I need a small tethered underwater ROV for strong currents. The buyer is an integrator who fits each one out for a port: quay walls, lock gates, and now and then a search for someone in the water. About 60 a year. They bring the surface unit (400 V DC, isolated from earth, 3,300 W at most) and a 12 mm tether with two power cores, an earth and one data pair. They also bring the imaging sonar: 125 mm wide, about 1 kg, 24 V and Ethernet, four M5 threads in its belly on 18 x 80 mm. Sometimes they'll bolt a gauge on underneath, up to 3 kg, or 2 kg once it's in the sea.

It works in salt water down to 300 m. It has to hold its place head-on in 1.2 m/s, and slide sideways along a wall at 0.5 m/s while facing it. The sonar and a camera must look anywhere from straight up to straight down, at 30 degrees a second. If the power dies in the sea it must come up by itself, with the gauge on. Crews will drag it about by the tether, so a 500 N pull must never reach the plug. It gets craned out by a single hook. Allow 2,100 N there, up to 30 degrees off plumb in any direction.

Space on the launch is 1.2 m long, 650 mm wide and 700 mm high. Two people have to carry it, so aim for 50 kg. I want the build cost under 25,000 euros without the sonar, and at 60 a year we can't bury much money in tooling. A technician should be able to change a fuse without taking the propulsion apart. How you make it and who you buy from is up to you.

---

**What the current asks for**

The current sets the size of everything, so I start there. A box that fits the launch with some slack, say 566 wide and 560 high, has 0.317 m² of front. With a drag coefficient of 1.1 it needs 0.5 x 1000 x 1.2² x 1.1 x 0.317 = 251 N. A round body of 283 mm radius has 0.252 m², and at a cautious coefficient of 1 it needs 181 N. I take the round body: two floats form its back, four skids its belly, and the middle stays open for thrusters and housings.

Sliding sideways at 0.5 m/s takes about 74 N (0.49 m², coefficient 1.2). Two thrusters pointing ahead and one across would give 220 N ahead, which leaves 39 N for the drag of the tether. Four level thrusters, each turned 30 degrees, give 4 x 110 x cos 30 = 381 N ahead and 220 N sideways. At 45 degrees it would be 311 N both ways, but the tether mostly pulls astern, so 30 degrees it is. Two upright thrusters, canted 20 degrees, give 2 x 85 x cos 20 = 160 N of heave, and also control roll.

The 110 N and 85 N are my estimates at the bollard. A level propeller takes 1.2 N m at 3,500 rpm, or 440 W, from a 500 W frameless motor that drives it directly. A gearbox would only add another thing to seal. All six draw about 60 A at 48 V, which is 2,880 W. Sonar, lamps, cameras and tilt drive add about 150 W. At 93% conversion that is 3,260 W at the vehicle's plug. The motor drivers would let through 21 A each, about 6 kW in all, so the controller caps their total at 60 A, less 1.4 A for each ohm of tether.

**Keeping 30 bar out**

A plain lip seal can't hold 30 bar on a turning shaft. A magnetic coupling could, but it adds length and a second set of bearings. I fill each motor with oil and let a spring and a rolling diaphragm keep it slightly above sea pressure. The spring gives 0.92 N/mm. Compressed by 17 mm it pushes 15.7 N on 731 mm², or 0.21 bar. Warm oil raises that to about 0.27 bar, and that is all the lip sees at any depth. Bodies, noses and tail pieces are turned 6061-T6, hard anodised. The shaft is 316, with hard chrome under the seal. The shaft runs in three 608 bearings. Thrust ahead ends on the single one at the tail, thrust astern on the pair next to the propeller. At an equivalent load of 220 N and a rating of 3.3 kN, one bearing lasts about 16,000 hours.

The electronics stay dry in two aluminium tubes. The power tube is 160 mm across, with a 4.5 mm wall at its waist: 3 MPa x 74.5 / 4.5 = 50 MPa. Even an endless tube with that wall would only buckle at about 47 bar, and the caps hold this one round. It is extruded with two rails inside, so the tray slides in, is wedged fast, and passes its heat to the sea through the wall. I estimate 230 W and 35 K there, still to be tested. The controller and compass get their own 100 mm tube low in the belly, away from the motor currents.

Ordinary foam would crush at this depth. Floats and skids are syntactic foam of 0.37 g/cm³, cast in shut moulds with 1 degree of draft, then drilled in jigs and painted. Most of the foam sits high, and the steel feet and stern bar sit low, so the vehicle rights itself.

**A frame without tooling**

A welded aluminium frame would need fixtures and straightening, and 60 a year don't pay for a moulded shell. I build from flat stock. Two 28 mm HDPE hoops are routed, the deck is 8 mm laser-cut 6061-T6, and acetal keels and rails are sawn and drilled. Barrel nuts give the plastic frame metal threads where it carries load.

Moulds go only where the shape needs them. The two sizes of duct are PA6-GF30, at 240 and 120 a year. The propellers come in two sizes and two hands, so moulded nylon would need four moulds for 360 pieces. I have them investment cast in A356, from simpler wax dies, and reamed. Their sections are the same ahead and astern, because every thruster reverses.

**Hanging from one hook**

The eye stands on an aluminium post, the post on the deck, and the deck pushes up on two girders bolted to the saddles round the power housing. The worst pull is 30 degrees sideways. Its 1,050 N acts 233 mm above the deck, which makes 245 N m. With the girders 136 mm apart, one of them carries about 2.7 kN. That is about 130 MPa at the section through its M5 hole, where 6061-T6 yields above 240. The screws at both ends of the post see about 230 MPa. Lower down, an M6 screw pulls up to 1.4 kN on its barrel nut in the HDPE hoop, about 10 MPa. HDPE yields at about 25 MPa, so that is fine for a lift, but I wouldn't leave that load on overnight. Hanging still, even with the gauge, it weighs under 600 N: 150 N a screw, or about 1 MPa. What stays on is the tightening: 1.5 N m leaves about 1.25 kN, or 9 MPa, and HDPE creeps under it. How much clamp is left, and when to retighten, has to be tested.

The tether has its own path. A grip on it is tied by two wire ropes to a lug under the deck and to an eye bolt on the stern beam. A slack turn of tether lies between grip and plug.

**The head and its leads**

A bought subsea rotator carries sonar, camera and lamp between two cheeks. Sonar and pods lie on opposite sides of the axis. Even if their weights added up, they would need about 1.5 N m in air, against 6 N m rated. The deck is notched so that the sonar's lead can swing through. The loops of sonar and rotator are clamped at a length that follows the whole tilt without reaching a bow propeller. Motor leads run from the caps straight to their own side.

**Putting it together**

The hoops come first, then control housing, keels, lower saddles, level thrusters and power housing. The deck follows with post, upright thrusters and head already on it, then skids and floats, and last the lifting eye and the tether. To reach the fuses at the stern end of the tray, the technician takes off the lifting eye (four M4 screws) and the stern float (three M8), pulls the outer plugs, draws the stern cap and lifts it through a window in the deck. The motor fuses sit in the middle of the tray, so for them the bow cap comes off too, and the tray slides out forward under the head. No thruster comes off.

**Against the brief**

- Space: met, with a gauge up to 100 mm high. It is 566 wide and 610 high to the top of the eye. Its cradle raises it by 80 mm, to 690. With the 25 mm of the feet, that leaves 105 mm under the hoops. It is about 1,030 long from the swinging head to the swivel on the tether grip.
- Mass: missed. It comes to 57.1 kg against 50. That puts 28.6 kg on each of two people at the side rails, instead of 25, so this is the first thing I would work on. Reaching 50 means taking 7.1 kg out of metal and foam together, with lift and trim worked out again. Would you pay for the extra machining?
- 300 m: to be tested. The tube walls work out, at 50 MPa of 240 and 47 bar to buckle against 30; caps, seals and foam need a pressure test.
- Salt water: three zinc anodes are bonded to housings, deck, outriggers and stern beam. Their life has to be worked out.
- 1.2 m/s and 0.5 m/s: to be tested. I have 381 N for 181, and 220 N for 74, before tether drag and the loss of thrust with speed. Across 1.2 m/s the tether drags about 10 N a metre, so how much of it the spare 200 N can hold has to be worked out.
- Power: met by the cap, to be tested on the real tether. With all six at full thrust, 3,260 W at the plug would leave the tether 40 W, or 0.6 ohm at 8.15 A, and 300 m of it has more: about 7 ohm with cores of 1.5 mm². The cap then gives the motors 60 - 7 x 1.4 = 50 A. The plug takes 2,750 W, and the surface unit gives 8 A, or 3,200 W. All six can't give full thrust at once, but the four level ones need about 44 A and keep theirs. The integrator measures the tether's resistance and enters it.
- Looking up and down at 30 degrees a second: met for the sonar. The rotator turns 90 degrees either way at that speed, and has 6 N m for 1.5 of weight and about 1 of current (16 N at 67 mm). Missed for the camera: it swings back as it looks down, and beyond about 65 degrees its centre line meets the belly plate under the bow. That plate needs a slot there for camera and lamp, open to the front, with the leads moved aside; its width, the stiffness left and what the bow outrigger still hides have to be worked out.
- Coming up by itself: to be tested. It displaces 57.9 l, so in the sea it has about 2.2 kg of lift bare and 1.1 kg with the gauge. That is only 2% of its mass, and a tether that sinks would eat into it, so the integrator has to give its weight in the sea. In fresh water with the gauge it is about 0.3 kg heavy. Trim is about a degree off level and needs a pool.
- Gauge: met. It bolts under the hoops in place of the four feet, where eight M6 bolts share its 30 N, so the vehicle then stands in its cradle.
- Sonar: its mount is met, with four holes for M5 on 18 x 80 mm, and 172 mm between the cheeks for its 125. Its data over the single pair has to be tested.
- Hook load: to be proof-lifted. The highest stress I find is the 230 MPa in the screws.
- Tether pull: the ropes take it, since 2.5 mm wire rope breaks at over 3 kN, and the plug sees none unless the grip slips. Grip and eye bolt have to be proof-tested. In a pull straight up the lower rope carries all 500 N, which would bend an 8 mm neck with about 185 MPa, close to the yield of 316. So the bolt has a 10 mm neck: 185 x 0.8³ = 95 MPa at the same reach. The same pull bends the ring's 6 mm wire and pries at the M6 thread under the collar; both still have to be checked.
- Fuse: no thruster comes off, but a motor fuse means sliding out the whole tray. To be tried on the first vehicle.
- Cost: not costed. Flat stock and cast propellers serve it, but six foam moulds, two duct moulds, four wax dies and an extrusion die still have to be paid for.

One more weak spot: the feet reach only 80 mm either side of the middle, so it tips on a slope of about 15 degrees. Each vehicle therefore comes with a cradle for the launch: two boards of the hoops' HDPE, cut to the hoops' underside, with a gap of 170 mm for the feet or the gauge. They stand on a square frame of rails, whose cross rails pass ahead and astern of the gauge and hold the boards' halves together. It is as wide as the vehicle, and as long as it is wide: on the boards alone it would tip lengthwise at 25 degrees. The centre of gravity lies 80 / tan 15 = 299 mm up, so raised by 80 mm it tips at about atan(283 / (299 + 80)) = 37 degrees, sideways or lengthwise. Vehicle and cradle still have to be lashed down before the hook comes off.

The cradle, the lighter parts, and the slot with its moved leads, aren't in the model below. Slot and cradle hold up its release.

design.py (build123d, millimetres) builds the pieces and their assembly, and ends with product, the parts list, where each made piece names the folder of its shop programs. Its other words: bodies: what moves as one, the first standing still; joins: how the copies of a body hold; joints: a tree, each at 0 in the pose drawn; cables: drawn only; order: each copy with the way it comes from, and how far; show: about six seconds of the product at work; slack: loose by nature, but captive; yearly: how many are made in a year; spec: the ratings, loads, sizes and flows of such a product; drives: what moves each axis; tools: tool points with their payload; balances: it walks, flies, swims or balances. Part 1 of 4:

FILE: design.py
import math
from collections import defaultdict

from build123d import *

# Tethered ROV with six thrusters and a tilting sensor head. x forward, y to port, origin under the lifting eye.

UP, DOWN, FORE, AFT, PORT, STARBOARD = (0, 0, 1), (0, 0, -1), (1, 0, 0), (-1, 0, 0), (0, 1, 0), (0, -1, 0)
BOTH = (1, -1)
PITCH = {3: 0.5, 4: 0.7, 5: 0.8, 6: 1, 8: 1.25}  # ISO 261 coarse
CLEAR = {3: 3.4, 4: 4.5, 5: 5.5, 6: 6.6, 8: 9}  # ISO 273 medium
SINK = {3: 6.8, 4: 9, 5: 11.2, 6: 13.5}  # for ISO 10642 heads
BARREL = {5: (8, 10), 6: (10, 20)}  # diameter and length of the barrel nuts that give the plastic frame its metal threads
FLANGE_NUT, WASHER_M4, WASHER_M6, LUG_T = {5: (11.8, 8, 7.1), 6: (14.2, 10, 9.1)}, 0.5, 1.6, 0.8  # DIN 6926: flange, flats and height
WIDE_WASHER = (5.3, 15, 1.2)  # ISO 7093 M5

# Floats
HULL_Z, FLOAT_R, FLOAT_END_R = 295, 265, 363
FLOAT_Z, CEILING_Z, TUNNEL_Y, SEAM = 365, 450, 125, 3
TUNNEL_X = 72  # the floats are solid as far as here, which sets their lift
BOW_X, STERN_X, DRAFT, FLOAT_EDGE = 422, 470, 1, 5
NOTCH_R, CUTOUT_X, CUTOUT_Y, CUTOUT_R = 56.5, 238, 86, 14
WELL, WELL_Z, FLOAT_PLAY, HOOP_RECESS = (72, 46), 525, 3, (46, 247)
HORN_X, HORN_R = 388, 10  # the blunt ends of the bow float's upper horns
CHANNEL_R, CHANNEL_WALL, CHANNEL_X, TONGUE_Z, TONGUE_RAMP = 41, 8, -270, 403, (-250, -370)
HOOP_X, HOOP_T = 163, 28
BOW_BOLTS = [(x, s * y) for x, y in ((HOOP_X, 176), (307, 149)) for s in BOTH]
STERN_BOLTS = [(-HOOP_X, 176), (-HOOP_X, -176), (-307, 0)]
FLOAT_BOLTS = {1: BOW_BOLTS, -1: STERN_BOLTS}
STANDOFF_D, STANDOFF_L, WASHER_D, WASHER_T = 14, 87, 20, 2
FLOAT_SLEEVE, FLOAT_BOSS_R = (16, 21.3), 22  # bonded sleeves take the clamp of the screws, and leave 1 of play round the standoffs
SOCKETS = [(-99, 560, 10, 60), (-327, 523, 7, 25)]  # x, z, diameter and depth of two holes in the stern float; the first vents its hollow
HOLLOW_WALL, HOLLOW = 36, [(-86, -230, 70), (-195, -280, 180)]  # from x, to x and half width of the stern float's hollow, which sets lift and trim
STRAP_T, STRAP_SUNK, INSERT_D, INSERT_L = 8, 1.5, 10.1, 10
TOP_STRAP, TOP_SCREWS = (-36.5, 36.5), (-33.5, -17, 0, 17, 33.5)  # degrees from the crown
SHOULDER_STRAP, SHOULDER_SCREWS = (47.5, 67), (50.5, 64)

# Skids and belly plates
SKID_R, SKID_TOP, SKID_X, SKID_TAIL_R = 283, 169, 178, 22
SKID_PARTING = SKID_TOP - 3
STERN_SKID_END_R, BOW_SKID_END_R = 415, 470
SKID_BOLTS, SKID_SEAT_Y, SKID_SLEEVE_D = {1: (291, 325), -1: (-288, -320)}, 170, 12
SKID_NICK_X, SKID_POCKET = 362, {1: (284, 153, 162), -1: (-268, 204, 140)}  # far corner and floor of the pocket under a thruster's screws
SKID_RECESS, SKID_RECESS_AT, SKID_RECESS_Z = (36, 40), {1: (326, 210, -8), -1: (-319, 203, 17)}, 138  # x, y and slant
RIB_AT, RIB_R, RIB_Y = (218, 260), 220, 157
CHIN_SPAN, CHIN_SCREWS, CHIN_Y, CHIN_T, CHIN_SCREW_Y = (13, 65), (20, 55), 140, 3, 133  # degrees forward of straight down
RUNNER_W, RUNNER_T = 16, 2
WAIST_SPAN, WAIST_SCREWS, WAIST_T, WAIST_CUT = (29, 65), (37, 53), 4, (336, 150)  # degrees outboard of straight down
WAIST_TAB = (33, 57)

# Chassis
HOOP_Z, HOOP_R, HOOP_IN_R, HOOP_FOOT_Z, HOOP_TOP_Z, HOOP_CORNER = 281, 283, 269, 25, 396, 5.5
HOOP_BLOCK_Y, LEDGE_Y, LEDGE_Z, LEDGE_SCREW_Y = (250, 278), 227, 332, 236
HOOP_POST_Y, HOOP_BAR, CRADLE_WALL, CRADLE_SCREW_Y = (92, 122), 20, 10, 18
RAIL_Y, RAIL_T, RAIL_H, RAIL_SCREWS = 267, 10, 40, (-10, 10)
RAIL_Z, BAY = HOOP_TOP_Z - RAIL_H / 2, HOOP_X - HOOP_T / 2
KEEL_X, KEEL_Y, KEEL_W, KEEL_H, KEEL_Z = (-410, 392), 110, 30, 30, 155
KEEL_TOP, KEEL_LOW, KEEL_IN, KEEL_OUT = KEEL_Z + KEEL_H / 2, KEEL_Z - KEEL_H / 2, KEEL_Y - KEEL_W / 2, KEEL_Y + KEEL_W / 2
KEEL_SEAT = (12, 8.6)  # counterbore for an M6 cap screw on an ISO 7092 washer
KEEL_DRAIN = 4  # under each barrel nut, which is also pushed out by it
BEAM_X, BEAM_SCREWS = -395, (-7, 7)
ANCHOR_BAR, STERN_BALLAST, BALLAST_X, BALLAST_SCREW_Y = (35, 200, 12), (30, 200, 20), -400, 22
FOOT_BALLAST, FOOT_BALLAST_Y, FOOT_BOLT_Y = (25, 55, HOOP_FOOT_Z), 52.5, (42, 63)  # it stands on a slope of 15 degrees, so on a boat it is lashed in its cradle
ANODES, ANODE, ANODE_SCREWS, ANODE_Z, ANODE_HOLE = {1: (100, -55), -1: (88,)}, (80, 36, 6), (-28, 28), 152, (-12, 3)
ALTIMETER_AT, KEEL_CLIPS, KEEL_CLIP_Z = (-32, -105), (235, 195), 147
DECK_T, DECK_Y, DECK_STERN, DECK_ARM = 8, 135, -352, 32
DECK_Z = FLOAT_Z - DECK_T
DECK_WINDOWS = [(-238, 0, 116, 220), (-96, 0, 92, 190), (96, 0, 92, 190), (198, 0, 32, 220)]  # the power housing's stern cap lifts through the first
DECK_NOTCH = (224, 34)  # back and half width of the notch through which the sonar's lead swings as the head looks up
GIRDER_Y, GIRDER_T, GIRDER_H, GIRDER_END, GIRDER_X, GIRDER_SCREW_X = 68, 12, 32, 12, (50, 150, 175), 32
DECK_STUD, STUD_Y, BEAM_STUD_Y = (112, -112), 80, 68  # for the bonding wires
SADDLE_T, SADDLE_Y, SADDLE_BOLT_Y, SADDLE_EAR_Y, SADDLE_EAR, SADDLE_GAP, SADDLE_SEAT = 20, 102, 90, 116, 11, 0.2, 36
OUTRIGGER_T, OUTRIGGER_W, OUTRIGGER_SCREWS, OUTRIGGER_WINDOW = 8, 50, (-12, 12), (136, 28)
STRUT_D, STRUT_BEND_R, STRUT_END = 12, 24, 24
STERN_STRUT_FOOT, STERN_STRUT_HEAD, BOW_STRUT = (BEAM_X, 52), (-340, 22), (362, KEEL_Y)
STRUT_FOOT, STRUT_FOOT_SCREWS = (60, 28, 6), (-20, 20)
POST_W, POST_L, POST_SCREW = 35, 172, 10.5
POST_BORE, POST_BORES = 20, (-40, -10, 20, 50)  # for lightness
SADDLE_CLIP_Z, CLIP_R, CLIP_SCREW = 200, 8, 15
HEAD_LEAD_D, CLAMP_R, CLAMP_SCREW, DECK_CLAMP = {1: 6, -1: 5}, {1: 3.9, -1: 3.4}, 11, (237, 59)  # sonar to port, rotator to starboard: each clamp closes 0.2 under its lead
EYE_R, EYE_WIRE, EYE_PLATE, EYE_Z, EYE_COLLAR = 27, 12, 6, 40, (11, 9.5, 10)  # the collar's radius at foot and top, and its height
EYE_BOLT_Y, EYE_BOLT_RISE, PAD, PAD_SCREW = 40, 7, (33, KEEL_H, 2), (12, 10.5)
GRIP_X, GRIP_LUG, JAW_L, ROPE_D, ROPE_EYE_T, SWAGE_L = -466, 25, 19, 2.5, 3, 30
BRIDLE_LUG, BRIDLE_PIN, BRIDLE_SCREWS, TETHER_LOOP_R = (28, 10, 25), (-6, -5), (-6, 7), 38
TOGGLE_T, TOGGLE_W, TOGGLE_L, TOGGLE_WEB, TOGGLE_PLAY, PIN_HOLE = 13, 20, 24, (12.5, 16.5), 0.5, 6.6

# Thruster, along its own z from the propeller's plane
LEVEL_Z, TOE, CANT = 275, 30, 20
STERN_PROP, BOW_PROP, LIFT_PROP = (-308, 144), (197, 181), (152, 438)
MOTOR_R, MOTOR_BORE_R, MOTOR_FLAT, MOTOR_Z = 28, 24, 27, (-128, -36)
MOUTH_R, MOUTH_L = 24.6, 9  # the O-rings pass the screw holes without touching
MOTOR_SCREW_Z, MOTOR_RING_Z, THIRDS, TAIL_SCREWS = (-122, -42), (-114.5, -49.5), (0, 120, 240), (90, 225, 315)
STATOR_Z, STATOR_BORE_R, AIR_GAP = (-107, -56), 13.5, 0.5
SHAFT_R, JOURNAL_R, SHAFT_Z, SHOULDER_Z, PIN_Z, PIN_L = 5, 4, (-117, 20), (-110, -43), -9, 40
TRACK_R = 3.97  # with its hard chrome; the bearings pass over the seal's track without touching it
SEAT_R, SHIM_T = 11.01, 0.5  # the outer rings slide in by hand; the end play is shimmed dry, and then a removable retaining compound keeps them from creeping
BEARING_R, BEARING_W, SEAL_R, SEAL_W, SEAL_Z = 11, 7, 9, 5, -21  # open 608 bearings; a DIN 3760 seal 8 x 18 x 5
COLLAR_R, COLLAR_Z, COLLAR_SCREW_Z, BLEED_Z, BLEED_SEAT_R = 25, -22, -31, -27.2, 22
TAIL_Z, PORT_Z, CHAMBER_R, CAP_SCREW_R, CAP_SEAT_Z, SPOT_R, WIRE_WAY = -150, -137, 18, 23.5, -155, 26.5, (15.5, 60)
SPRING = {"wire": 1.2, "outer": 20, "active_coils": 3, "free_length": 30, "fitted_length": 13, "ends": "closed"}
SPRING_Z, SPRING_PLATE, CAP_BORE_R, DIAPHRAGM_T = -162.5, (13.5, 2, 8), 17, 0.6  # the plate's radius, crown and skirt
HUB_R, HUB_HALF, HUB_WALL, HUB_WEB, HUB_BOSS_R, PROP_PITCH, BLADE_EDGE, TIP_GAP, SPINNER_SEAT = 21, 12, 3, 6, 7.5, 72, 1.1, 1.5, 32
BLADE_ROOT_R, BLADE = 0.6, ((24, 3.6), (40, 2.8), (42, 2))  # chord and thickness at root, middle and tip
FLUTES, FLUTE_D, FLUTE_CIRCLE, FLUTE_Z = 6, 10, 21, (32, 62)
LEVEL_DUCT, LIFT_DUCT, THROAT_Z, VANE_T = (62.5, 69, -26, 30), (48.5, 55, -20, 16), -10, 4  # throat radius, outer radius, from z, to z
DUCT_PLAY = 0.2  # a side, for the scatter of the moulded collar; its three screws centre it
DUCT_BOSS = (52, 2.6)  # place and radius of the boss on a lift duct's rim
FOOT_Z, FOOT_T, FOOT_RAIL, FOOT_POST, FOOT_SCREWS = sum(MOTOR_Z) / 2, 20, 10, 26, (-7, 7)
FOOT_POCKET = (52, 84, 14, 5)  # from, to, width and depth, in both faces of the post
FOOT_H = LEVEL_Z - KEEL_TOP - OUTRIGGER_T
BRIDGE_T, BRIDGE_W, BRIDGE_R, BRIDGE_LEG, BRIDGE_SCREW = 4, 50, 5, 46, (15, 54)

# Pressure housings, rated to 300 m: radius of collar, waist, bore and seal, half length, length of collar and seal bore, flange, screw and its circle
# At 30 bar the waists carry 50 MPa; held round by their caps, they would buckle at over 100 bar
MAIN = {"z": 267, "r": 80, "waist": 74.5, "in": 70, "seal": 71, "half": 205, "collar": 26, "bored": 35, "flange": 12, "m": 4, "screw": 30, "circle": 75.5}
NAV = {"z": 110, "r": 50, "waist": 45.5, "in": 42, "seal": 43, "half": 132, "collar": 24, "bored": 24, "flange": 10, "m": 3, "screw": 25, "circle": 46.5}
SADDLE_R, RAMP, DOWEL = 77, 30, (4, 12, 2.5)  # the dowel's diameter, length and reach into the power tube
SPIGOT, RING_Z, GROOVE_W, GROOVE_DEPTH, LEAD_IN = 22, (-5, -11), 4, 2.5, 2.6  # grooves for O-rings of 3 mm cord: squeezed 17%, filled 71%
CAP_ANGLES, JACK_ANGLES = (0, 60, 120, 180, 235, 305), (30, 150, 270)  # a cap fits one way only; three of its screws jack it out
CAP_FLOOR, CAP_POCKET_R, PORT_CIRCLE, PORT_ANGLES, EARTH_R, BOND_R = -4, 64, 48, range(18, 360, 36), 24, 65
NAV_FLOOR, NAV_POCKET_R, NAV_BOSS_R, NAV_FLAT, NAV_BOND, SHELF_SCREW_Y = -2, 36, 22, 18, (38, 90), 20
TRAY, TRAY_Z, TRAY_GROMMET, TRAY_EARTH, TUBE_EARTH = (364, 124, 4), -24, (64, 43), (-120.5, 41), (57, -31)
CONVERTER_WAYS = [(-1, -1), (1, 1), (1, -1)]  # the end and side at which each converter's wires come up through the tray
WEDGE, WEDGE_SPREAD, WEDGE_Y, WEDGE_SCREWS = (300, 6.35, 6.35), 1.25, 57.5, (-100, 100)
HEAT_RAIL_Z, HEAT_RAIL_LIPS = (-38, -7), (52, 54.5)
SHELF = {"t": 3, "r": 4, "rise": 12, "drop": 20, "length": 150}
SHELF_W, SHELF_TAB, GROMMET_D = 73, (36, 56), 14
BRICK, BRICK_PATTERN, BRICK_X = (117, 61, 13), (106.7, 50.8), (-119, 0, 119)  # full brick
MODULE, MODULE_EAR, MODULE_FOOT, FUSE, FUSE_EAR, FUSE_AT = (56, 26, 16), 32, 2.5, (42, 14, 13), 25, (-85, 41)
TERMINAL, TERMINAL_EAR, TERMINAL_AT, LEAK_PROBE = (26, 14, 13), 17, (-148, 41), (12, 4, 2)
PORT_THREAD, SUPPLY_SOCKET, SUPPLY_PLUG, MOTOR_PLUG = 14, (7, 8), (9, 12), (7, 16)  # radius and length of what plugs together on the caps' inner faces
MOTOR_PORTS = {-1: (18, 54, 126, 162), 1: (18, 162)}
MODULE_AT = [(x, y) for x in (-109, 109) for y in (-40.5, -13.5, 13.5, 40.5)]
POWER_BOARD, CONTROL_BOARD, CONTROL_BOARD_X, BOARD_T, BOARD_EDGE, SPACER = (110, 100), (90, 56), 95, 1.6, 5, 5
OUTLET_BOARD, OUTLET_BOARD_X = (34, 100), 165

# Cameras, lamps and the tilting head
POD_R, POD_L, POD_SCREW, POD_GLAND, POD_SLOT = 30, 100, 14, 14, 13
REFLECTOR, REFLECTOR_CIRCLE = (2, 5.5, 5), 12.5
POD_BRACKET = {"t": 5, "r": 7.5, "rise": 14, "drop": 76, "length": 32}
HEAD_BRACKET = {"t": 5, "r": 7.5, "rise": 14, "drop": 40, "length": 74}
BRACKET_W, BRACKET_SCREW = 44, (22, 12)
STERN_POD, SIDE_POD, HEAD_POD = (-311, 99), (68, 103), (-46, 31)
TILT_AT, TILT_R, TILT_Y, TILT_REACH, TILT_CIRCLE = (400, 0, 396), 32, 80, 25, 14
TILT_PADS, TILT_TOP_Y, TILT_LOW_Y = (5, 19), 72, 30
CHEEK_T, CHEEK_X, CHEEK_SCREWS = 25, (-26, 24), (-18, 7)
PIVOT_R, BUSH_R = 6, 8
SONAR_PLATE, SONAR_SCREWS = (-85, 26, 82, 4), [(x, s * 40) for x in (-60, -42) for s in BOTH]
TIE_HOLES, TIE_HOLE_D = [(-36, 62), (-36, 69), (-36, 76), (-36, -76), (-76, 73), (-76, -73), (-56, -69)], 4
PROBE_Y, PROBE_Z, PROBE_X, PROBE_D, PROBE_R, PROBE_T = 99, 381, 466, 12, 19, 19


def sin(degrees):
    return math.sin(math.radians(degrees))


def cos(degrees):
    return math.cos(math.radians(degrees))


def tan(degrees):
    return math.tan(math.radians(degrees))


def polar(r, degrees, z=0):
    return Vector(r * cos(degrees), r * sin(degrees), z)


def crown(degrees):
    """The way out of the floats, so many degrees to port of straight up."""
    return Vector(0, sin(degrees), cos(degrees))


def belly(degrees):
    """The way out of a rolled plate, so many degrees toward +x from straight down."""
    return Vector(sin(degrees), 0, -cos(degrees))


# ---------------------------------------------------------------- features

ON_FLOOR = (Align.CENTER, Align.CENTER, Align.MIN)


def hole(at, along, d, depth, **more):
    """A drilled hole; depth is that of its full diameter."""
    return {"at": Vector(at), "along": Vector(along), "d": d, "depth": depth, **more}


def clear(at, along, m, depth, sunk=False):
    return hole(at, along, CLEAR[m], depth + 1, **({"countersink": SINK[m]} if sunk else {}))


def counterbore(at, along, d, depth):
    return hole(at, along, d, depth, angle=180)


def tapped(at, along, m, depth, pitch=None):
    pitch = pitch or PITCH[m]
    return hole(at, along, round(m - pitch + 0.01, 1), depth + 2 * pitch, tap=m, tap_depth=depth, pitch=pitch)


def barrel_seat(at, along, m, reach, across, t, blind=False):
    """A screw's hole in the middle of plastic of thickness t, and the cross hole for its barrel nut. A blind one stops the nut in line with the screw."""
    centre, (d, length) = Vector(at) + Vector(along) * reach, BARREL[m]
    return [clear(at, along, m, reach + d / 2 + 2), hole(centre - Vector(across) * t / 2, across, d, (t + length) / 2 if blind else t + 1)]


def drill(holes):
    """Takes the holes out of the part that is being built."""
    tools = []
    for h in holes:
        r, mouth = h["d"] / 2, h.get("tap", h.get("ream", h["d"])) / 2
        sink = h.get("countersink", 0) / 2
        side = [(sink, 0), (mouth, sink - mouth)] if sink else [(mouth, 0)]
        side += [(mouth, h["tap_depth"]), (r, h["tap_depth"]), (r, h["depth"])] if "tap" in h else [(mouth, h["depth"])]
        point = 0 if h.get("angle") == 180 else r / tan(59)
        section = Face(Wire.make_polygon([(x, 0, z) for x, z in [(0, 0), *side, (0, h["depth"] + point)]]))
        tools.append(Plane(h["at"], z_dir=h["along"]) * Solid.revolve(section, 360, Axis.Z))
    add(tools, mode=Mode.SUBTRACT)


def drilled(blank, holes):
    with BuildPart() as part:
        add(blank)
        drill(holes)
    return part.part


def outline(points, plane=Plane.XZ):
    """A closed sketch; a third number is the radius of the arc that ends at that point."""
    with BuildSketch(plane) as sketch:
        with BuildLine():
            for a, b in zip(points, points[1:] + points[:1]):
                if len(b) == 3:
                    RadiusArc(a[:2], b[:2], b[2])
                else:
                    Line(a[:2], b)
        make_face()
    return sketch.sketch


def turned(profile, holes=()):
    """A piece revolved about z from (radius, z) points, then drilled."""
    with BuildPart() as part:
        revolve(outline(profile), Axis.Z)
        if holes:
            drill(holes)
    return part.part


def ring(inner, outer, z0, z1):
    return [(inner, z0), (outer, z0), (outer, z1), (inner, z1)]


def groove(r, root, z, width):
    return [(r, z - width / 2), (root, z - width / 2), (root, z + width / 2), (r, z + width / 2)]


def sector(inner, outer, span):
    """Part of a ring, between two angles from straight down."""
    a, b = span
    return [(outer * sin(a), -outer * cos(a)), (outer * sin(b), -outer * cos(b), -outer),
            (inner * sin(b), -inner * cos(b)), (inner * sin(a), -inner * cos(a), inner)]


def bar(size, holes):
    """A sawn length of flat bar about its centre, drilled."""
    with BuildPart() as part:
        Box(*size)
        drill(holes)
    return part.part


def angle_section(t, r, rise, drop, length):
    """A bent angle: an upright behind x = 0 to t, and a foot that runs along +x with its underside at -drop."""
    return outline([(0, rise), (0, r + t - drop), (r + t, -drop, -r - t), (length, -drop), (length, t - drop),
                    (r + t, t - drop), (t, r + t - drop, r), (t, rise)])


def hull(radius, end_radius, end, way):
    """Half section of the body of revolution: straight as far as the hoop, then an arc."""
    tip = radius - end_radius + math.sqrt(end_radius ** 2 - (end - HOOP_X) ** 2)
    return [(0, 0), (0, radius), (way * HOOP_X, radius), (way * end, tip, way * end_radius), (way * end, 0)]


# ---------------------------------------------------------------- floats, straps and skids

def float_hollow():
    """It floods from below. Its roof follows the skin, and rises everywhere toward the vent in the crown."""
    section = hull(FLOAT_R - HOLLOW_WALL, FLOAT_END_R - HOLLOW_WALL, BOW_X, -1)
    with BuildPart() as room:
        for start, end, half in HOLLOW:
            with BuildSketch(Plane.XY.offset(FLOAT_Z - 5)):
                with Locations(((start + end) / 2, 0)):
                    RectangleRounded(start - end, 2 * half, 12)
            extrude(amount=FLOAT_R, taper=DRAFT)
        revolve(outline(section, Plane.XY.offset(HULL_Z)), Axis((0, 0, HULL_Z), FORE), 180, mode=Mode.INTERSECT)
    return room.part


def float_underside(way):
    """The room under a float, which the mould's core forms."""
    lean = tan(DRAFT) * (CEILING_Z - FLOAT_Z)
    below = Plane.XY.offset(FLOAT_Z - 5)
    with BuildPart() as room:
        with BuildSketch(below):
            with Locations((way * (TUNNEL_X + 250), 0)):
                RectangleRounded(500, 2 * (TUNNEL_Y + lean), 10)
        extrude(amount=CEILING_Z - FLOAT_Z + 5, taper=DRAFT)
        if way < 0:
            tongue = [(TONGUE_RAMP[0], CEILING_Z + 1), (TONGUE_RAMP[1], TONGUE_Z), (-700, TONGUE_Z), (-700, CEILING_Z + 1)]
            extrude(outline(tongue), STERN_POD[1], both=True, mode=Mode.SUBTRACT)
            z = FLOAT_Z + POD_BRACKET["drop"] + 2
            for y in (STERN_POD[1], -STERN_POD[1]):
                with BuildSketch(Plane.YZ.offset(CHANNEL_X)):
                    with BuildLine():
                        roof = ThreePointArc((y - CHANNEL_R, z + CHANNEL_WALL), (y, z + CHANNEL_R), (y + CHANNEL_R, z + CHANNEL_WALL))
                        Polyline(roof @ 1, (y + CHANNEL_R + lean, FLOAT_Z - 5), (y - CHANNEL_R - lean, FLOAT_Z - 5), roof @ 0)
                    make_face()
                extrude(amount=-330)
            with Locations((*STERN_BOLTS[2], FLOAT_Z)):
                Cone(FLOAT_BOSS_R, FLOAT_BOSS_R + lean, STANDOFF_L, align=ON_FLOOR, mode=Mode.SUBTRACT)
        # grooves over the girders
        with BuildSketch(below):
            with Locations([(0, s * GIRDER_Y) for s in BOTH]):
                RectangleRounded(2 * (GIRDER_X[2] + FLOAT_PLAY), GIRDER_T + 2 * FLOAT_PLAY, 3)
        extrude(amount=5 + GIRDER_H + FLOAT_PLAY, taper=DRAFT)
    return room.part


def float_holes(way):
    angles = [*TOP_SCREWS, *(s * a for s in BOTH for a in SHOULDER_SCREWS)]
    holes = [hole(Vector(way * HOOP_X, 0, HULL_Z) + crown(a) * FLOAT_R, -crown(a), INSERT_D, INSERT_L + 1) for a in angles]
    holes += [hole((x, y, FLOAT_Z), UP, FLOAT_SLEEVE[1] + 0.2, 170) for x, y in FLOAT_BOLTS[way]]
    return holes + [hole((x, 0, z), DOWN, d, depth) for x, z, d, depth in SOCKETS if way < 0]


def float_casting(way):
    """Floats and skids are cast from syntactic foam of 0.37 g/cm3, rated to 300 m."""
    with BuildPart() as part:
        revolve(outline(hull(FLOAT_R, FLOAT_END_R, BOW_X if way > 0 else STERN_X, way), Plane.XY.offset(HULL_Z)), Axis((0, 0, HULL_Z), FORE), 180)
        split(bisect_by=Plane.XY.offset(FLOAT_Z))
        split(bisect_by=Plane((way * SEAM / 2, 0, 0), z_dir=(way, 0, 0)))
        # notches, canted with the vertical thrusters
        for s in BOTH:
            with BuildSketch(Plane((0, s * LIFT_PROP[0], LIFT_PROP[1]), x_dir=FORE, z_dir=crown(-s * CANT)).offset(-125)):
                with Locations((0, s * 100)):
                    SlotCenterToCenter(200, 2 * NOTCH_R, rotation=90)
            extrude(amount=300, taper=-DRAFT, mode=Mode.SUBTRACT)
        # well of the lifting eye, the way of its post, and the sonar's cut-out
        with BuildSketch(Plane.XY.offset(WELL_Z)):
            RectangleRounded(*WELL, 6)
        extrude(amount=50, taper=-DRAFT, mode=Mode.SUBTRACT)
        with BuildSketch(Plane.XY.offset(WELL_Z + 1)):
            RectangleRounded(POST_W + 2 * FLOAT_PLAY, POST_W + 2 * FLOAT_PLAY, 3)
        extrude(amount=FLOAT_Z - WELL_Z - 2, taper=DRAFT / 2, mode=Mode.SUBTRACT)
        if way > 0:
            with BuildSketch(Plane.XY.offset(FLOAT_Z - 1)):
                with Locations((CUTOUT_X + 151, 0)):
                    RectangleRounded(300, 2 * CUTOUT_Y - 2, CUTOUT_R)
            extrude(amount=210, taper=-DRAFT, mode=Mode.SUBTRACT)
        add(float_underside(way), mode=Mode.SUBTRACT)
        # the rims of all openings are rounded
        skin = [f for f in part.faces() if f.geom_type == GeomType.REVOLUTION or f.geom_type == GeomType.CYLINDER and abs(f.radius - FLOAT_R) < 0.1]
        fillet([e for f in skin for e in f.edges() if e.center().Z > FLOAT_Z + 1 and round(abs(e.center().X), 1) not in (SEAM / 2, HOOP_X)], FLOAT_EDGE)
        if way > 0:
            for s in BOTH:
                nose = [(HORN_X - HORN_R, s * CUTOUT_Y), (HORN_X, s * (CUTOUT_Y + HORN_R), -s * HORN_R), (HORN_X, s * (TUNNEL_Y - 5)),
                        (BOW_X, s * (TUNNEL_Y - 5)), (BOW_X, s * (CUTOUT_Y - 5)), (HORN_X - HORN_R, s * (CUTOUT_Y - 5))]
                extrude(outline(nose, Plane.XY.offset(CEILING_Z - 1)), 30, dir=UP, taper=-DRAFT, mode=Mode.SUBTRACT)
        else:
            add(float_hollow(), mode=Mode.SUBTRACT)
        # recesses for the heads of the hoop
        with BuildSketch(Plane.XY.offset(FLOAT_Z)):
            with Locations([(way * HOOP_X, s * (HOOP_RECESS[1] + 20)) for s in BOTH]):
                RectangleRounded(HOOP_RECESS[0], 40, 6)
        extrude(amount=60, taper=-DRAFT, mode=Mode.SUBTRACT)
    return part.part


def make_bow_float():
    return drilled(float_casting(1), float_holes(1))


def make_stern_float():
    return drilled(float_casting(-1), float_holes(-1))


def strap_holes(angles):
    return [hole(polar(FLOAT_R + STRAP_T, a - 90), polar(-1, a - 90), CLEAR[5], STRAP_T + 1, countersink=SINK[5] + 2 * STRAP_SUNK) for a in angles]


def strap(span, angles):
    """A rubbing strap, routed from the same plate as the hoops."""
    with BuildPart() as part:
        extrude(outline(sector(FLOAT_R, FLOAT_R + STRAP_T, span), Plane.XY), HOOP_T / 2, both=True)
        fillet(part.edges().filter_by(Axis.Z).sort_by_distance((0, 0, 0))[2:], 3)
        drill(strap_holes(angles))
    return part.part


def make_top_strap():
    return strap(TOP_STRAP, TOP_SCREWS)


def make_shoulder_strap():
    return strap(SHOULDER_STRAP, SHOULDER_SCREWS)


def rib_spots(side, y):
    return [(Vector(RIB_AT[0], side * y, RIB_AT[1]) + belly(a) * RIB_R, belly(a)) for a in CHIN_SCREWS]


def skid_wells(way, side):
    return [counterbore((x, side * SKID_R, KEEL_Z), (0, -side, 0), 15, SKID_R - SKID_SEAT_Y) for x in SKID_BOLTS[way]]


def skid_holes(way, side):
    holes = [hole((x, side * KEEL_OUT, KEEL_Z), (0, side, 0), SKID_SLEEVE_D + 0.2, SKID_SEAT_Y - KEEL_OUT + 1) for x in SKID_BOLTS[way]]
    if way > 0:
        holes += [hole(at, -out, INSERT_D, INSERT_L + 1) for y in (CHIN_SCREW_Y, RIB_Y - RUNNER_W / 2) for at, out in rib_spots(side, y)]
    return holes


def skid_reliefs(way, side):
    """What is sunk into a skid's top, and formed by the mould's lid."""
    with BuildPart() as room:
        with BuildSketch(Plane.XY.offset(SKID_TOP - 12)):
            with Locations((way * SKID_NICK_X, side * KEEL_OUT)):
                RectangleRounded(32, 18, 4)
        x, y, z = SKID_POCKET[way]
        length = 34 if way > 0 else 120
        with BuildSketch(Plane.XY.offset(z)):
            with Locations((x - way * length / 2, side * (y - 50))):
                RectangleRounded(length, 100, 5)
        x, y, slant = SKID_RECESS_AT[way]
        with BuildSketch(Plane.XY.offset(SKID_RECESS_Z)):
            with Locations((x, side * y)):
                RectangleRounded(*SKID_RECESS, 4, rotation=side * slant)
        extrude(amount=40, taper=-DRAFT)
    return room.part


def skid_casting(way, side):
    with BuildPart() as part:
        section = hull(SKID_R, BOW_SKID_END_R if way > 0 else STERN_SKID_END_R, STERN_X, way)
        revolve(outline(section, Plane.XY.offset(HULL_Z)), Axis((0, 0, HULL_Z), AFT), 180)
        split(bisect_by=Plane.XY.offset(SKID_TOP), keep=Keep.BOTTOM)
        fillet([e for e in part.faces().sort_by(Axis.Z)[-1].edges() if e.geom_type != GeomType.LINE or abs(e.center().Y) > 1], FLOAT_EDGE - 1)
        if way > 0:
            x, z = RIB_AT
            stem = outline([(0, z), (0, z - RIB_R), (x, z - RIB_R), (x + RIB_R, z, -RIB_R)])
            extrude(stem, SKID_R + 1, both=True, mode=Mode.INTERSECT)
            extrude(stem, RIB_Y, both=True)
        with BuildSketch() as plan:
            with Locations((way * (SKID_X + BOW_X) / 2, side * (KEEL_OUT + 100))):
                Rectangle(BOW_X - SKID_X, 200)
            if way < 0:
                fillet(plan.vertices().group_by(Axis.X)[0], SKID_TAIL_R)
        extrude(amount=SKID_TOP, mode=Mode.INTERSECT)
        add(skid_reliefs(way, side), mode=Mode.SUBTRACT)
        drill(skid_wells(way, side))
    return part.part


def skid(way, side):
    return drilled(skid_casting(way, side), skid_holes(way, side))


def make_port_bow_skid():
    return skid(1, 1)


def make_starboard_bow_skid():
    return skid(1, -1)


def make_port_stern_skid():
    return skid(-1, 1)


def make_starboard_stern_skid():
    return skid(-1, -1)


def rolled_holes(radius, t, angles, ys):
    return [clear(belly(a) * (radius + t) + (0, y, 0), -belly(a), 5, t) for a in angles for y in ys]


WAIST_R = HOOP_IN_R - WAIST_T
WAIST_HOLES = rolled_holes(WAIST_R, WAIST_T, WAIST_SCREWS, (HOOP_X, -HOOP_X))
CHIN_HOLES = rolled_holes(RIB_R, CHIN_T, CHIN_SCREWS, (CHIN_SCREW_Y, -CHIN_SCREW_Y))
RUNNER_HOLES = rolled_holes(RIB_R, RUNNER_T, CHIN_SCREWS, (0,))


def make_waist_plate():
    """Joins the two skids of a side, and is cut away under the jet of the vertical thruster."""
    with BuildPart() as band:
        extrude(outline(sector(WAIST_R, HOOP_IN_R, WAIST_SPAN)), BAY - 0.5, both=True)
        extrude(outline(sector(WAIST_R, HOOP_IN_R, WAIST_TAB)), BAY + HOOP_T - 1, both=True)
        with Locations((WAIST_CUT[0], 0, 0)):
            Cylinder(WAIST_CUT[1], 600, mode=Mode.SUBTRACT)
    with BuildPart() as part:
        thicken([f for f in band.faces().filter_by(GeomType.CYLINDER) if abs(f.radius - HOOP_IN_R) < 0.01], -WAIST_T)
        drill(WAIST_HOLES)
    return part.part


def make_chin_plate():
    with BuildPart() as part:
        extrude(outline(sector(RIB_R, RIB_R + CHIN_T, CHIN_SPAN)), CHIN_Y, both=True)
        drill(CHIN_HOLES)
    return part.part


def make_runner():
    with BuildPart() as part:
        extrude(outline(sector(RIB_R, RIB_R + RUNNER_T, CHIN_SPAN)), RUNNER_W / 2, both=True)
        drill(RUNNER_HOLES)
    return part.part


# ---------------------------------------------------------------- chassis

HOOP_BARRELS = [h for s in BOTH for h in barrel_seat((s * SADDLE_EAR_Y, KEEL_LOW, 0), (0, -1, 0), 6, 12, DOWN, HOOP_T)]


def hoop_holes():
    """The hoop lies flat: x across the vehicle, y up."""
    holes = [*HOOP_BARRELS]
    for s in BOTH:
        holes += [clear((s * RAIL_Y, RAIL_Z + z, HOOP_T / 2), DOWN, 5, HOOP_T) for z in RAIL_SCREWS]
        holes.append(clear((s * LEDGE_SCREW_Y, DECK_Z, 0), (0, -1, 0), 5, DECK_Z - LEDGE_Z))
        holes += [clear((s * y, HOOP_FOOT_Z, 0), (0, 1, 0), 6, HOOP_BAR, sunk=y == CRADLE_SCREW_Y) for y in (CRADLE_SCREW_Y, *FOOT_BOLT_Y)]
        holes += [clear(polar(HOOP_R, s * a - 90) + (0, HOOP_Z, 0), polar(-1, s * a - 90), 5, HOOP_R - HOOP_IN_R, sunk=True) for a in WAIST_SCREWS]
    return holes


def make_hoop_frame():
    corner = (Align.MIN, Align.MIN)
    with BuildPart() as part:
        with BuildSketch() as frame:
            # one half: bottom bar, post, seat of the keel, outer bar, ledge of the deck
            for y0, y1, z0, z1 in ((0, 150, HOOP_FOOT_Z, HOOP_FOOT_Z + HOOP_BAR), (*HOOP_POST_Y, HOOP_FOOT_Z, KEEL_LOW),
                                   (HOOP_POST_Y[0], KEEL_OUT + 26, KEEL_LOW - HOOP_BAR, KEEL_LOW), (KEEL_OUT + 6, KEEL_OUT + 26, KEEL_LOW, KEEL_TOP),
                                   (KEEL_OUT + 6, HOOP_R, KEEL_TOP - HOOP_BAR, KEEL_TOP), (LEDGE_Y, HOOP_R, LEDGE_Z, DECK_Z)):
                with Locations((y0, z0)):
                    Rectangle(y1 - y0, z1 - z0, align=corner)
            mirror(about=Plane.YZ)
            with BuildSketch(mode=Mode.PRIVATE) as band:
                with Locations((0, HOOP_Z)):
                    Circle(HOOP_R + 1)
                    Circle(HOOP_IN_R, mode=Mode.SUBTRACT)
            add(band.sketch)
            with Locations((0, HOOP_Z)):
                Circle(HOOP_R, mode=Mode.INTERSECT)
            with Locations((-300, HOOP_FOOT_Z)):
                Rectangle(600, DECK_Z - HOOP_FOOT_Z, align=corner, mode=Mode.INTERSECT)
            with Locations([(s * sum(HOOP_BLOCK_Y) / 2, LEDGE_Z) for s in BOTH]):
                Rectangle(HOOP_BLOCK_Y[1] - HOOP_BLOCK_Y[0], HOOP_TOP_Z - LEDGE_Z, align=(Align.CENTER, Align.MIN))
            corners = [Vector(v) for v in inside_corners(frame.face())]
        extrude(amount=HOOP_T / 2, both=True)
        fillet([e for e in part.edges().filter_by(Axis.Z) if any((e.center() - c).length < 0.01 for c in corners)], HOOP_CORNER)
        drill(hoop_holes())
    return part.part


def inside_corners(face):
    """The corners of a flat face in which a cutter leaves its radius."""
    return [v for v in face.vertices() if sum(face.is_inside(Vector(v) + polar(0.3, a)) for a in range(7, 360, 20)) > 10]


CRADLE_R, CRADLE_SOLE = NAV_BOSS_R + CRADLE_WALL, HOOP_FOOT_Z + HOOP_BAR - NAV["z"]
CRADLE_HOLES = [h for s in BOTH for h in barrel_seat((s * CRADLE_SCREW_Y, CRADLE_SOLE, 0), (0, 1, 0), 6, 14, DOWN, HOOP_T)]


def make_control_cradle():
    """Lies flat about the control housing's axis. With both cradles unscrewed, the housing tilts out through the open belly."""
    with BuildPart() as part:
        with BuildSketch() as plate:
            with Locations((0, CRADLE_SOLE)):
                Rectangle(2 * CRADLE_R, CRADLE_R - CRADLE_SOLE, align=(Align.CENTER, Align.MIN))
            fillet(plate.vertices().group_by(Axis.Y)[-1], CRADLE_WALL)
            # the opening's straight top lies on the flat of the cap, and keeps the compass level
            r, top = NAV_BOSS_R + 0.05, NAV_FLAT + 0.05
            opening = outline([(r, 0), (-r, 0, r), (-r, top), (r, top)], Plane.XY)
            add(opening, mode=Mode.SUBTRACT)
            fillet([v for v in plate.vertices() if abs(v.Y - top) < 0.01], HOOP_CORNER)
        extrude(amount=HOOP_T / 2, both=True)
        drill(CRADLE_HOLES)
    return part.part


RAIL_HOLES = [h for s in BOTH for z in RAIL_SCREWS for h in barrel_seat((s * BAY, 0, z), (-s, 0, 0), 5, 16, PORT, RAIL_T)]


def make_side_rail():
    return bar((2 * BAY, RAIL_T, RAIL_H), RAIL_HOLES)


def level_thruster(way, side):
    """Both level pairs have their propellers aft; the stern pair is toed in toward the stern, the bow pair toward the bow."""
    x, y = BOW_PROP if way > 0 else STERN_PROP
    return Plane((x, side * y, LEVEL_Z), x_dir=DOWN, z_dir=(-cos(TOE), way * side * sin(TOE), 0))


def lift_thruster(side):
    return Plane((0, side * LIFT_PROP[0], LIFT_PROP[1]), x_dir=(0, -side * cos(CANT), -sin(CANT)), z_dir=crown(-side * CANT))


def foot_spot(thruster, offset=0):
    return thruster.from_local_coords((FOOT_H, 0, FOOT_Z + offset))


OUTRIGGER_X = {way: round(foot_spot(level_thruster(way, 1)).X) for way in BOTH}


def keel_barrels(side):
    return [h for way in BOTH for x in SKID_BOLTS[way] for h in barrel_seat((x, side * KEEL_W / 2, 0), (0, -side, 0), 6, 17, DOWN, KEEL_H, blind=True)]


def keel_holes(side):
    """About the keel's own centre line, with x as in the vehicle. All that carries load is bolted through."""
    top, out, inward = KEEL_H / 2, side * KEEL_W / 2, (0, -side, 0)
    holes = keel_barrels(side)
    holes += [hole(h["at"] - (0, 0, KEEL_H), UP, KEEL_DRAIN, KEEL_DRAIN) for h in holes[1::2]]
    for way in BOTH:
        holes.append(clear((way * HOOP_X, side * (SADDLE_EAR_Y - KEEL_Y), top), DOWN, 6, KEEL_H))
        holes += [clear((OUTRIGGER_X[way] + x, 0, top), DOWN, 6, KEEL_H) for x in OUTRIGGER_SCREWS]
    holes += [counterbore((BEAM_X + x, out, 0), inward, *KEEL_SEAT) for x in BEAM_SCREWS] + [clear((BEAM_X + x, out, 0), inward, 6, KEEL_W) for x in BEAM_SCREWS]
    holes += [clear((BOW_STRUT[0] + x, 0, top), DOWN, 5, KEEL_H) for x in STRUT_FOOT_SCREWS]
    holes += [clear((x + dx, out, ANODE_Z - KEEL_Z), inward, 5, KEEL_W) for x in ANODES[side] for dx in ANODE_SCREWS]
    if side < 0:
        holes.append(tapped((ALTIMETER_AT[0], ALTIMETER_AT[1] + KEEL_Y, -top), UP, 8, 19))
        holes += [tapped((x, -out, KEEL_CLIP_Z + CLIP_SCREW - KEEL_Z), STARBOARD, 5, 12.5) for x in KEEL_CLIPS]
    return holes


def keel(side):
    with BuildPart() as part:
        with BuildSketch(Plane.YZ.offset(KEEL_X[0])):
            Rectangle(KEEL_W, KEEL_H)
        extrude(amount=KEEL_X[1] - KEEL_X[0])
        drill(keel_holes(side))
    return part.part


def make_port_keel():
    return keel(1)


def make_starboard_keel():
    return keel(-1)


BEAM_STUD_HOLE, EYE_BOLT_HOLE = tapped((KEEL_H / 2, BEAM_STUD_Y, 0), AFT, 4, 7.5), tapped((-KEEL_H / 2, EYE_BOLT_Y, EYE_BOLT_RISE), FORE, 6, 12)
PAD_SPOTS = [(a * PAD_SCREW[0], b * PAD_SCREW[1]) for a in BOTH for b in BOTH]
BEAM_HOLES = [*(tapped((x, s * KEEL_IN, 0), (0, -s, 0), 6, 14) for s in BOTH for x in BEAM_SCREWS),
              *(counterbore((0, s * STERN_STRUT_FOOT[1], -KEEL_H / 2), UP, 11, 9) for s in BOTH),
              *(clear((0, s * STERN_STRUT_FOOT[1], -KEEL_H / 2), UP, 6, KEEL_H) for s in BOTH),
              *(tapped((BALLAST_X - BEAM_X, s * BALLAST_SCREW_Y, -KEEL_H / 2), UP, 6, 14) for s in BOTH),
              *(tapped((-KEEL_H / 2, EYE_BOLT_Y + y, z), FORE, 3, 6.8) for y, z in PAD_SPOTS), BEAM_STUD_HOLE, EYE_BOLT_HOLE]
ANCHOR_HOLES = [clear((0, s * BALLAST_SCREW_Y, ANCHOR_BAR[2] / 2), DOWN, 6, ANCHOR_BAR[2]) for s in BOTH]


def make_stern_beam():
    return bar((KEEL_H, 2 * KEEL_IN, KEEL_H), BEAM_HOLES)


def make_eye_plate():
    """Lies on the stern beam, under the collar of the eye bolt."""
    with BuildPart() as part:
        with BuildSketch():
            RectangleRounded(*PAD[:2], 2)
            with Locations((0, EYE_BOLT_RISE)):
                Circle(CLEAR[6] / 2, mode=Mode.SUBTRACT)
            with Locations(PAD_SPOTS):
                Circle(CLEAR[3] / 2, mode=Mode.SUBTRACT)
        extrude(amount=PAD[2])
    return part.part


def make_anchor_bar():
    """Keeps the steel ballast off the aluminium beam."""
    return bar(ANCHOR_BAR, ANCHOR_HOLES)


def ballast_holes(size, ys):
    return [counterbore((0, y, -size[2] / 2), UP, 11, 7) for y in ys] + [clear((0, y, -size[2] / 2), UP, 6, size[2]) for y in ys]


STERN_BALLAST_HOLES = ballast_holes(STERN_BALLAST, (BALLAST_SCREW_Y, -BALLAST_SCREW_Y))
FOOT_BALLAST_HOLES = ballast_holes(FOOT_BALLAST, [y - FOOT_BALLAST_Y for y in FOOT_BOLT_Y])


def make_stern_ballast():
    return bar(STERN_BALLAST, STERN_BALLAST_HOLES)


def make_foot_ballast():
    return bar(FOOT_BALLAST, FOOT_BALLAST_HOLES)


def outrigger_holes(way):
    feet = [foot_spot(level_thruster(way, s), z) for s in BOTH for z in FOOT_SCREWS]
    return [*(tapped((x, s * KEEL_Y, 0), UP, 6, OUTRIGGER_T + 2) for s in BOTH for x in OUTRIGGER_SCREWS),
            *(clear((p.X - OUTRIGGER_X[way], p.Y, OUTRIGGER_T), DOWN, 5, OUTRIGGER_T) for p in feet), tapped((0, STUD_Y, 0), UP, 4, OUTRIGGER_T + 2)]


def outrigger(way):
    with BuildPart() as part:
        with BuildSketch():
            RectangleRounded(OUTRIGGER_W, 2 * round(foot_spot(level_thruster(way, 1)).Y + 17), 8)
            SlotOverall(*OUTRIGGER_WINDOW, rotation=90, mode=Mode.SUBTRACT)
        extrude(amount=OUTRIGGER_T)
        drill(outrigger_holes(way))
    return part.part


def make_bow_outrigger():
    return outrigger(1)


def make_stern_outrigger():
    return outrigger(-1)


# The saddles lie flat about the housing's axis: x across the vehicle, y up. Their screws draw the gap shut, so that the halves seat solid;
# the tube's collars and a dowel hold it in them
SADDLE_LOW, SADDLE_HIGH = KEEL_TOP - MAIN["z"], DECK_Z - MAIN["z"]
LOWER_BARRELS = [h for s in BOTH for h in barrel_seat((s * SADDLE_BOLT_Y, -SADDLE_GAP, 0), (0, -1, 0), 6, 16, DOWN, SADDLE_T)]
UPPER_BARRELS = [h for s in BOTH for h in barrel_seat((s * GIRDER_Y, SADDLE_HIGH, 0), (0, -1, 0), 6, 19, DOWN, SADDLE_T)]
LOWER_SADDLE_HOLES = [*LOWER_BARRELS, *(clear((s * SADDLE_EAR_Y, SADDLE_LOW, 0), (0, 1, 0), 6, SADDLE_EAR) for s in BOTH),
                      *(tapped((s * SADDLE_Y, SADDLE_CLIP_Z + CLIP_SCREW - MAIN["z"], 0), (-s, 0, 0), 5, 12.5) for s in BOTH),
                      hole((0, -SADDLE_R + 1, 0), (0, -1, 0), DOWEL[0], DOWEL[1] - DOWEL[2] + 1)]
UPPER_SADDLE_HOLES = [*UPPER_BARRELS, *(clear((s * SADDLE_BOLT_Y, 0, 0), (0, 1, 0), 6, SADDLE_SEAT) for s in BOTH),
                      *(counterbore((s * SADDLE_BOLT_Y, SADDLE_HIGH, 0), (0, -1, 0), 15, SADDLE_HIGH - SADDLE_SEAT) for s in BOTH)]


def make_lower_saddle():
    ear = SADDLE_LOW + SADDLE_EAR
    with BuildPart() as part:
        with BuildSketch() as plate:
            Polygon((0, SADDLE_LOW), (KEEL_OUT, SADDLE_LOW), (KEEL_OUT, ear), (SADDLE_Y, ear), (SADDLE_Y, -SADDLE_GAP), (0, -SADDLE_GAP), align=None)
            mirror(about=Plane.YZ)
            fillet(inside_corners(plate.face()), 6)
            Circle(SADDLE_R, mode=Mode.SUBTRACT)
        extrude(amount=SADDLE_T / 2, both=True)
        drill(LOWER_SADDLE_HOLES)
    return part.part


def make_upper_saddle():
    with BuildPart() as part:
        with BuildSketch():
            Rectangle(2 * SADDLE_Y, SADDLE_HIGH, align=(Align.CENTER, Align.MIN))
            Circle(SADDLE_R, mode=Mode.SUBTRACT)
        extrude(amount=SADDLE_T / 2, both=True)
        drill(UPPER_SADDLE_HOLES)
    return part.part


# Brackets of the fixed pods: x is the way the pod looks, z points away from the deck
STERN_PODS = [Plane((STERN_POD[0], s * STERN_POD[1], FLOAT_Z + POD_BRACKET["drop"]), x_dir=AFT, z_dir=UP) for s in BOTH]
SIDE_PODS = [Plane((way * SIDE_POD[0], s * SIDE_POD[1], DECK_Z - POD_BRACKET["drop"]), x_dir=(0, s, 0), z_dir=DOWN) for way in BOTH for s in BOTH]


BRIDLE_LUG_AT = Vector(DECK_STERN + BRIDLE_LUG[0] / 2, 0, DECK_Z - BRIDLE_LUG[2] / 2)
DECK_STUD_HOLE = tapped((*DECK_STUD, 0), UP, 4, DECK_T + 2)

def deck_holes():
    holes = [clear((x, y, DECK_T), DOWN, 8, DECK_T) for x, y in BOW_BOLTS + STERN_BOLTS] + [DECK_STUD_HOLE]
    holes += [clear((BRIDLE_LUG_AT.X + x, 0, DECK_T), DOWN, 5, DECK_T, sunk=True) for x in BRIDLE_SCREWS]
    for s in BOTH:
        for way in BOTH:
            holes += [clear((way * HOOP_X, s * LEDGE_SCREW_Y, DECK_T), DOWN, 5, DECK_T, sunk=True),
                      clear((way * HOOP_X, s * GIRDER_Y, DECK_T), DOWN, 6, DECK_T), clear((way * GIRDER_SCREW_X, s * GIRDER_Y, DECK_T), DOWN, 5, DECK_T),
                      clear((way * POST_SCREW, s * POST_SCREW, 0), UP, 6, DECK_T, sunk=True),
                      tapped((way * BRIDGE_SCREW[0], s * BRIDGE_SCREW[1], DECK_T), DOWN, 5, DECK_T + 2)]
        holes.append(tapped((DECK_CLAMP[0] - CLAMP_SCREW, s * DECK_CLAMP[1], DECK_T), DOWN, 5, DECK_T + 2))
        holes += [clear((x, s * y, DECK_T), DOWN, 6, DECK_T) for x, y in (STERN_STRUT_HEAD, BOW_STRUT)]
        holes += [clear((TILT_AT[0] + x, s * PROBE_Y, DECK_T), DOWN, 5, DECK_T) for x in CHEEK_SCREWS]
        for pod in STERN_PODS + SIDE_PODS:
            at = pod.from_local_coords((BRACKET_SCREW[0], s * BRACKET_SCREW[1], 0))
            holes.append(tapped((at.X, at.Y, DECK_T), DOWN, 5, DECK_T + 2))
    return holes


def make_deck():
    """Carries the floats, the lifting post, the pods and the head."""
    arm, end, (bolt_x, bolt_y) = DECK_ARM / 2, HOOP_BLOCK_Y[0] - HOOP_CORNER, BOW_BOLTS[2]
    fork, (notch_x, notch_y) = CUTOUT_Y + CHEEK_T + 3, DECK_NOTCH
    with BuildPart() as part:
        with BuildSketch() as plate:
            Polygon((DECK_STERN, 0), (notch_x, 0), (notch_x, notch_y), (CUTOUT_X + 8, notch_y),
                    (CUTOUT_X + 8, 60), (CUTOUT_X + 34, CUTOUT_Y), (BOW_X, CUTOUT_Y), (BOW_X, fork),
                    (bolt_x + 66, TUNNEL_Y), (bolt_x + 15, bolt_y + 14), (bolt_x - 15, bolt_y + 14), (bolt_x - 50, DECK_Y),
                    (HOOP_X + arm, DECK_Y), (HOOP_X + arm, end), (HOOP_X - arm, end), (HOOP_X - arm, DECK_Y),
                    (40, DECK_Y), (25, 110), (-25, 110), (-40, DECK_Y),
                    (arm - HOOP_X, DECK_Y), (arm - HOOP_X, end), (-arm - HOOP_X, end), (-arm - HOOP_X, DECK_Y), (DECK_STERN, DECK_Y), align=None)
            mirror(about=Plane.XZ)
            fillet([v for v in plate.vertices() if abs(v.Y) > 1], 5)
            for x, y, length, width in DECK_WINDOWS:
                with Locations((x, y)):
                    RectangleRounded(length, width, 15, mode=Mode.SUBTRACT)
        extrude(amount=DECK_T)
        drill(deck_holes())
    return part.part


GIRDER_HOLES = [*(clear((way * HOOP_X, 0, GIRDER_T / 2), (0, 1, 0), 6, GIRDER_END) for way in BOTH),
                *(tapped((way * GIRDER_SCREW_X, 0, GIRDER_T / 2), (0, 1, 0), 5, 14) for way in BOTH)]
BRIDLE_LUG_HOLES = [*(tapped((x, 0, BRIDLE_LUG[2] / 2), DOWN, 5, 9.5) for x in BRIDLE_SCREWS),
                    hole((BRIDLE_PIN[0], BRIDLE_LUG[1] / 2, BRIDLE_PIN[1]), STARBOARD, PIN_HOLE, BRIDLE_LUG[1] + 1, countersink=PIN_HOLE + 1)]


def make_girder():
    """Lies flat, y up."""
    crest, flat, end = GIRDER_X
    with BuildPart() as part:
        with BuildSketch():
            Polygon((0, 0), (end, 0), (end, GIRDER_END), (flat, GIRDER_END), (crest, GIRDER_H), (0, GIRDER_H), align=None)
            mirror(about=Plane.YZ)
        extrude(amount=GIRDER_T)
        drill(GIRDER_HOLES)
    return part.part


def make_bridle_lug():
    return bar(BRIDLE_LUG, BRIDLE_LUG_HOLES)


# The bridge lies with x across the vehicle and its web's top at z = 0; its legs stand square to the thrusters' feet
BRIDGE_FEET = [foot_spot(lift_thruster(1), z) for z in FOOT_SCREWS]
BRIDGE_BEND = 90 - CANT
BRIDGE_WEB = BRIDGE_FEET[0].Y - (DECK_Z - BRIDGE_FEET[0].Z) * tan(CANT) - (BRIDGE_R + BRIDGE_T) * tan(BRIDGE_BEND / 2)
BRIDGE_TOE = Vector(BRIDGE_WEB, -BRIDGE_R - BRIDGE_T) + polar(BRIDGE_R + BRIDGE_T, CANT) + polar(BRIDGE_LEG, -BRIDGE_BEND)
BRIDGE_HOLES = [*(clear((a * BRIDGE_SCREW[1], b * BRIDGE_SCREW[0], -BRIDGE_T), UP, 5, BRIDGE_T) for a in BOTH for b in BOTH),
                *(clear((s * p.Y, 0, p.Z - DECK_Z), (-s * cos(CANT), 0, -sin(CANT)), 5, BRIDGE_T) for s in BOTH for p in BRIDGE_FEET)]


def make_thruster_bridge():
    outer = BRIDGE_R + BRIDGE_T
    a, b = (Vector(BRIDGE_WEB, -outer) + polar(r, CANT) for r in (outer, BRIDGE_R))
    c, d = (p + polar(BRIDGE_LEG, -BRIDGE_BEND) for p in (a, b))
    with BuildPart() as part:
        half = [(0, 0), (BRIDGE_WEB, 0), (a.X, a.Y, outer), (c.X, c.Y), (d.X, d.Y), (b.X, b.Y), (BRIDGE_WEB, -BRIDGE_T, -BRIDGE_R), (0, -BRIDGE_T)]
        extrude(outline(half), BRIDGE_W / 2, both=True)
        mirror(about=Plane.YZ)
        drill(BRIDGE_HOLES)
    return part.part


POST_HOLES = [tapped((a * POST_SCREW, b * POST_SCREW, s * POST_L / 2), (0, 0, -s), m, 15) for a in BOTH for b in BOTH for s, m in ((1, 4), (-1, 6))]
POST_HOLES += [hole((0, POST_W / 2, z), STARBOARD, POST_BORE, POST_W + 1) for z in POST_BORES]


def make_lifting_post():
    return bar((POST_W, POST_W, POST_L), POST_HOLES)


def pillar(d, length):
    r = d / 2
    return [(0, 0), (r - 0.5, 0), (r, 0.5), (r, length - 0.5), (r - 0.5, length), (0, length)]


BOW_STRUT_L = DECK_Z - KEEL_TOP - STRUT_FOOT[2]
STANDOFF_PROFILE, STANDOFF_HOLES = pillar(STANDOFF_D, STANDOFF_L), [tapped((0, 0, 0), UP, 8, 17), tapped((0, 0, STANDOFF_L), DOWN, 8, 17)]
BOW_STRUT_PROFILE, BOW_STRUT_HOLES = pillar(STRUT_D, BOW_STRUT_L), [tapped((0, 0, 0), UP, 6, 14), tapped((0, 0, BOW_STRUT_L), DOWN, 6, 14)]


def make_float_standoff():
    return turned(STANDOFF_PROFILE, STANDOFF_HOLES)


def make_float_washer():
    return turned(ring(4.2, WASHER_D / 2, 0, WASHER_T))


def make_bow_strut():
    return turned(BOW_STRUT_PROFILE, BOW_STRUT_HOLES)


STRUT_FOOT_HOLES = [*(clear((x, 0, STRUT_FOOT[2]), DOWN, 5, STRUT_FOOT[2]) for x in STRUT_FOOT_SCREWS), clear((0, 0, 0), UP, 6, STRUT_FOOT[2], sunk=True)]


def make_strut_foot():
    with BuildPart() as part:
        with BuildSketch():
            SlotOverall(*STRUT_FOOT[:2])
        extrude(amount=STRUT_FOOT[2])
        drill(STRUT_FOOT_HOLES)
    return part.part


STRUT_OFFSET, STRUT_RISE = math.dist(STERN_STRUT_FOOT, STERN_STRUT_HEAD), DECK_Z - KEEL_TOP
STERN_STRUT_HOLES = [tapped((0, 0, 0), UP, 6, 11), tapped((STRUT_OFFSET, 0, STRUT_RISE), DOWN, 6, 11)]


def make_stern_strut():
    """A raked rod, cranked so that both ends stand square."""
    with BuildPart() as part:
        with BuildLine(Plane.XZ):
            FilletPolyline((0, 0), (0, STRUT_END), (STRUT_OFFSET, STRUT_RISE - STRUT_END), (STRUT_OFFSET, STRUT_RISE), radius=STRUT_BEND_R)
        with BuildSketch():
            Circle(STRUT_D / 2)
        sweep()
        drill(STERN_STRUT_HOLES)
    return part.part


# ---------------------------------------------------------------- thruster

def radial(r, z, angles):
    return [(polar(r, a, z), polar(-1, a)) for a in angles]


def motor_tube_profile():
    (z0, z1), r, bore = MOTOR_Z, MOTOR_R, MOTOR_BORE_R
    return [(bore, z0 + MOUTH_L + 2), (MOUTH_R, z0 + MOUTH_L), (MOUTH_R, z0), (r - 0.4, z0), (r, z0 + 0.4),
            (r, z1 - 0.4), (r - 0.4, z1), (MOUTH_R, z1), (MOUTH_R, z1 - MOUTH_L), (bore, z1 - MOUTH_L - 2)]


MOTOR_TUBE_HOLES = [clear(*radial(MOTOR_R, z, [a])[0], 4, MOTOR_R - MOTOR_BORE_R, sunk=a > 0) for z in MOTOR_SCREW_Z for a in THIRDS]


def make_motor_tube():
    with BuildPart() as part:
        revolve(outline(motor_tube_profile()), Axis.Z)
        split(bisect_by=Plane.YZ.offset(MOTOR_FLAT), keep=Keep.BOTTOM)
        drill(MOTOR_TUBE_HOLES)
    return part.part


SPIGOT_R, MOTOR_RING_R = MOTOR_BORE_R - 0.03, 22.5  # O-ring 45 x 2, squeezed by a quarter
LAND_R, LAND_L = MOUTH_R - 0.05, MOUTH_L - 0.3
NOSE_SEAT_Z = SHOULDER_Z[1] + 2 * BEARING_W
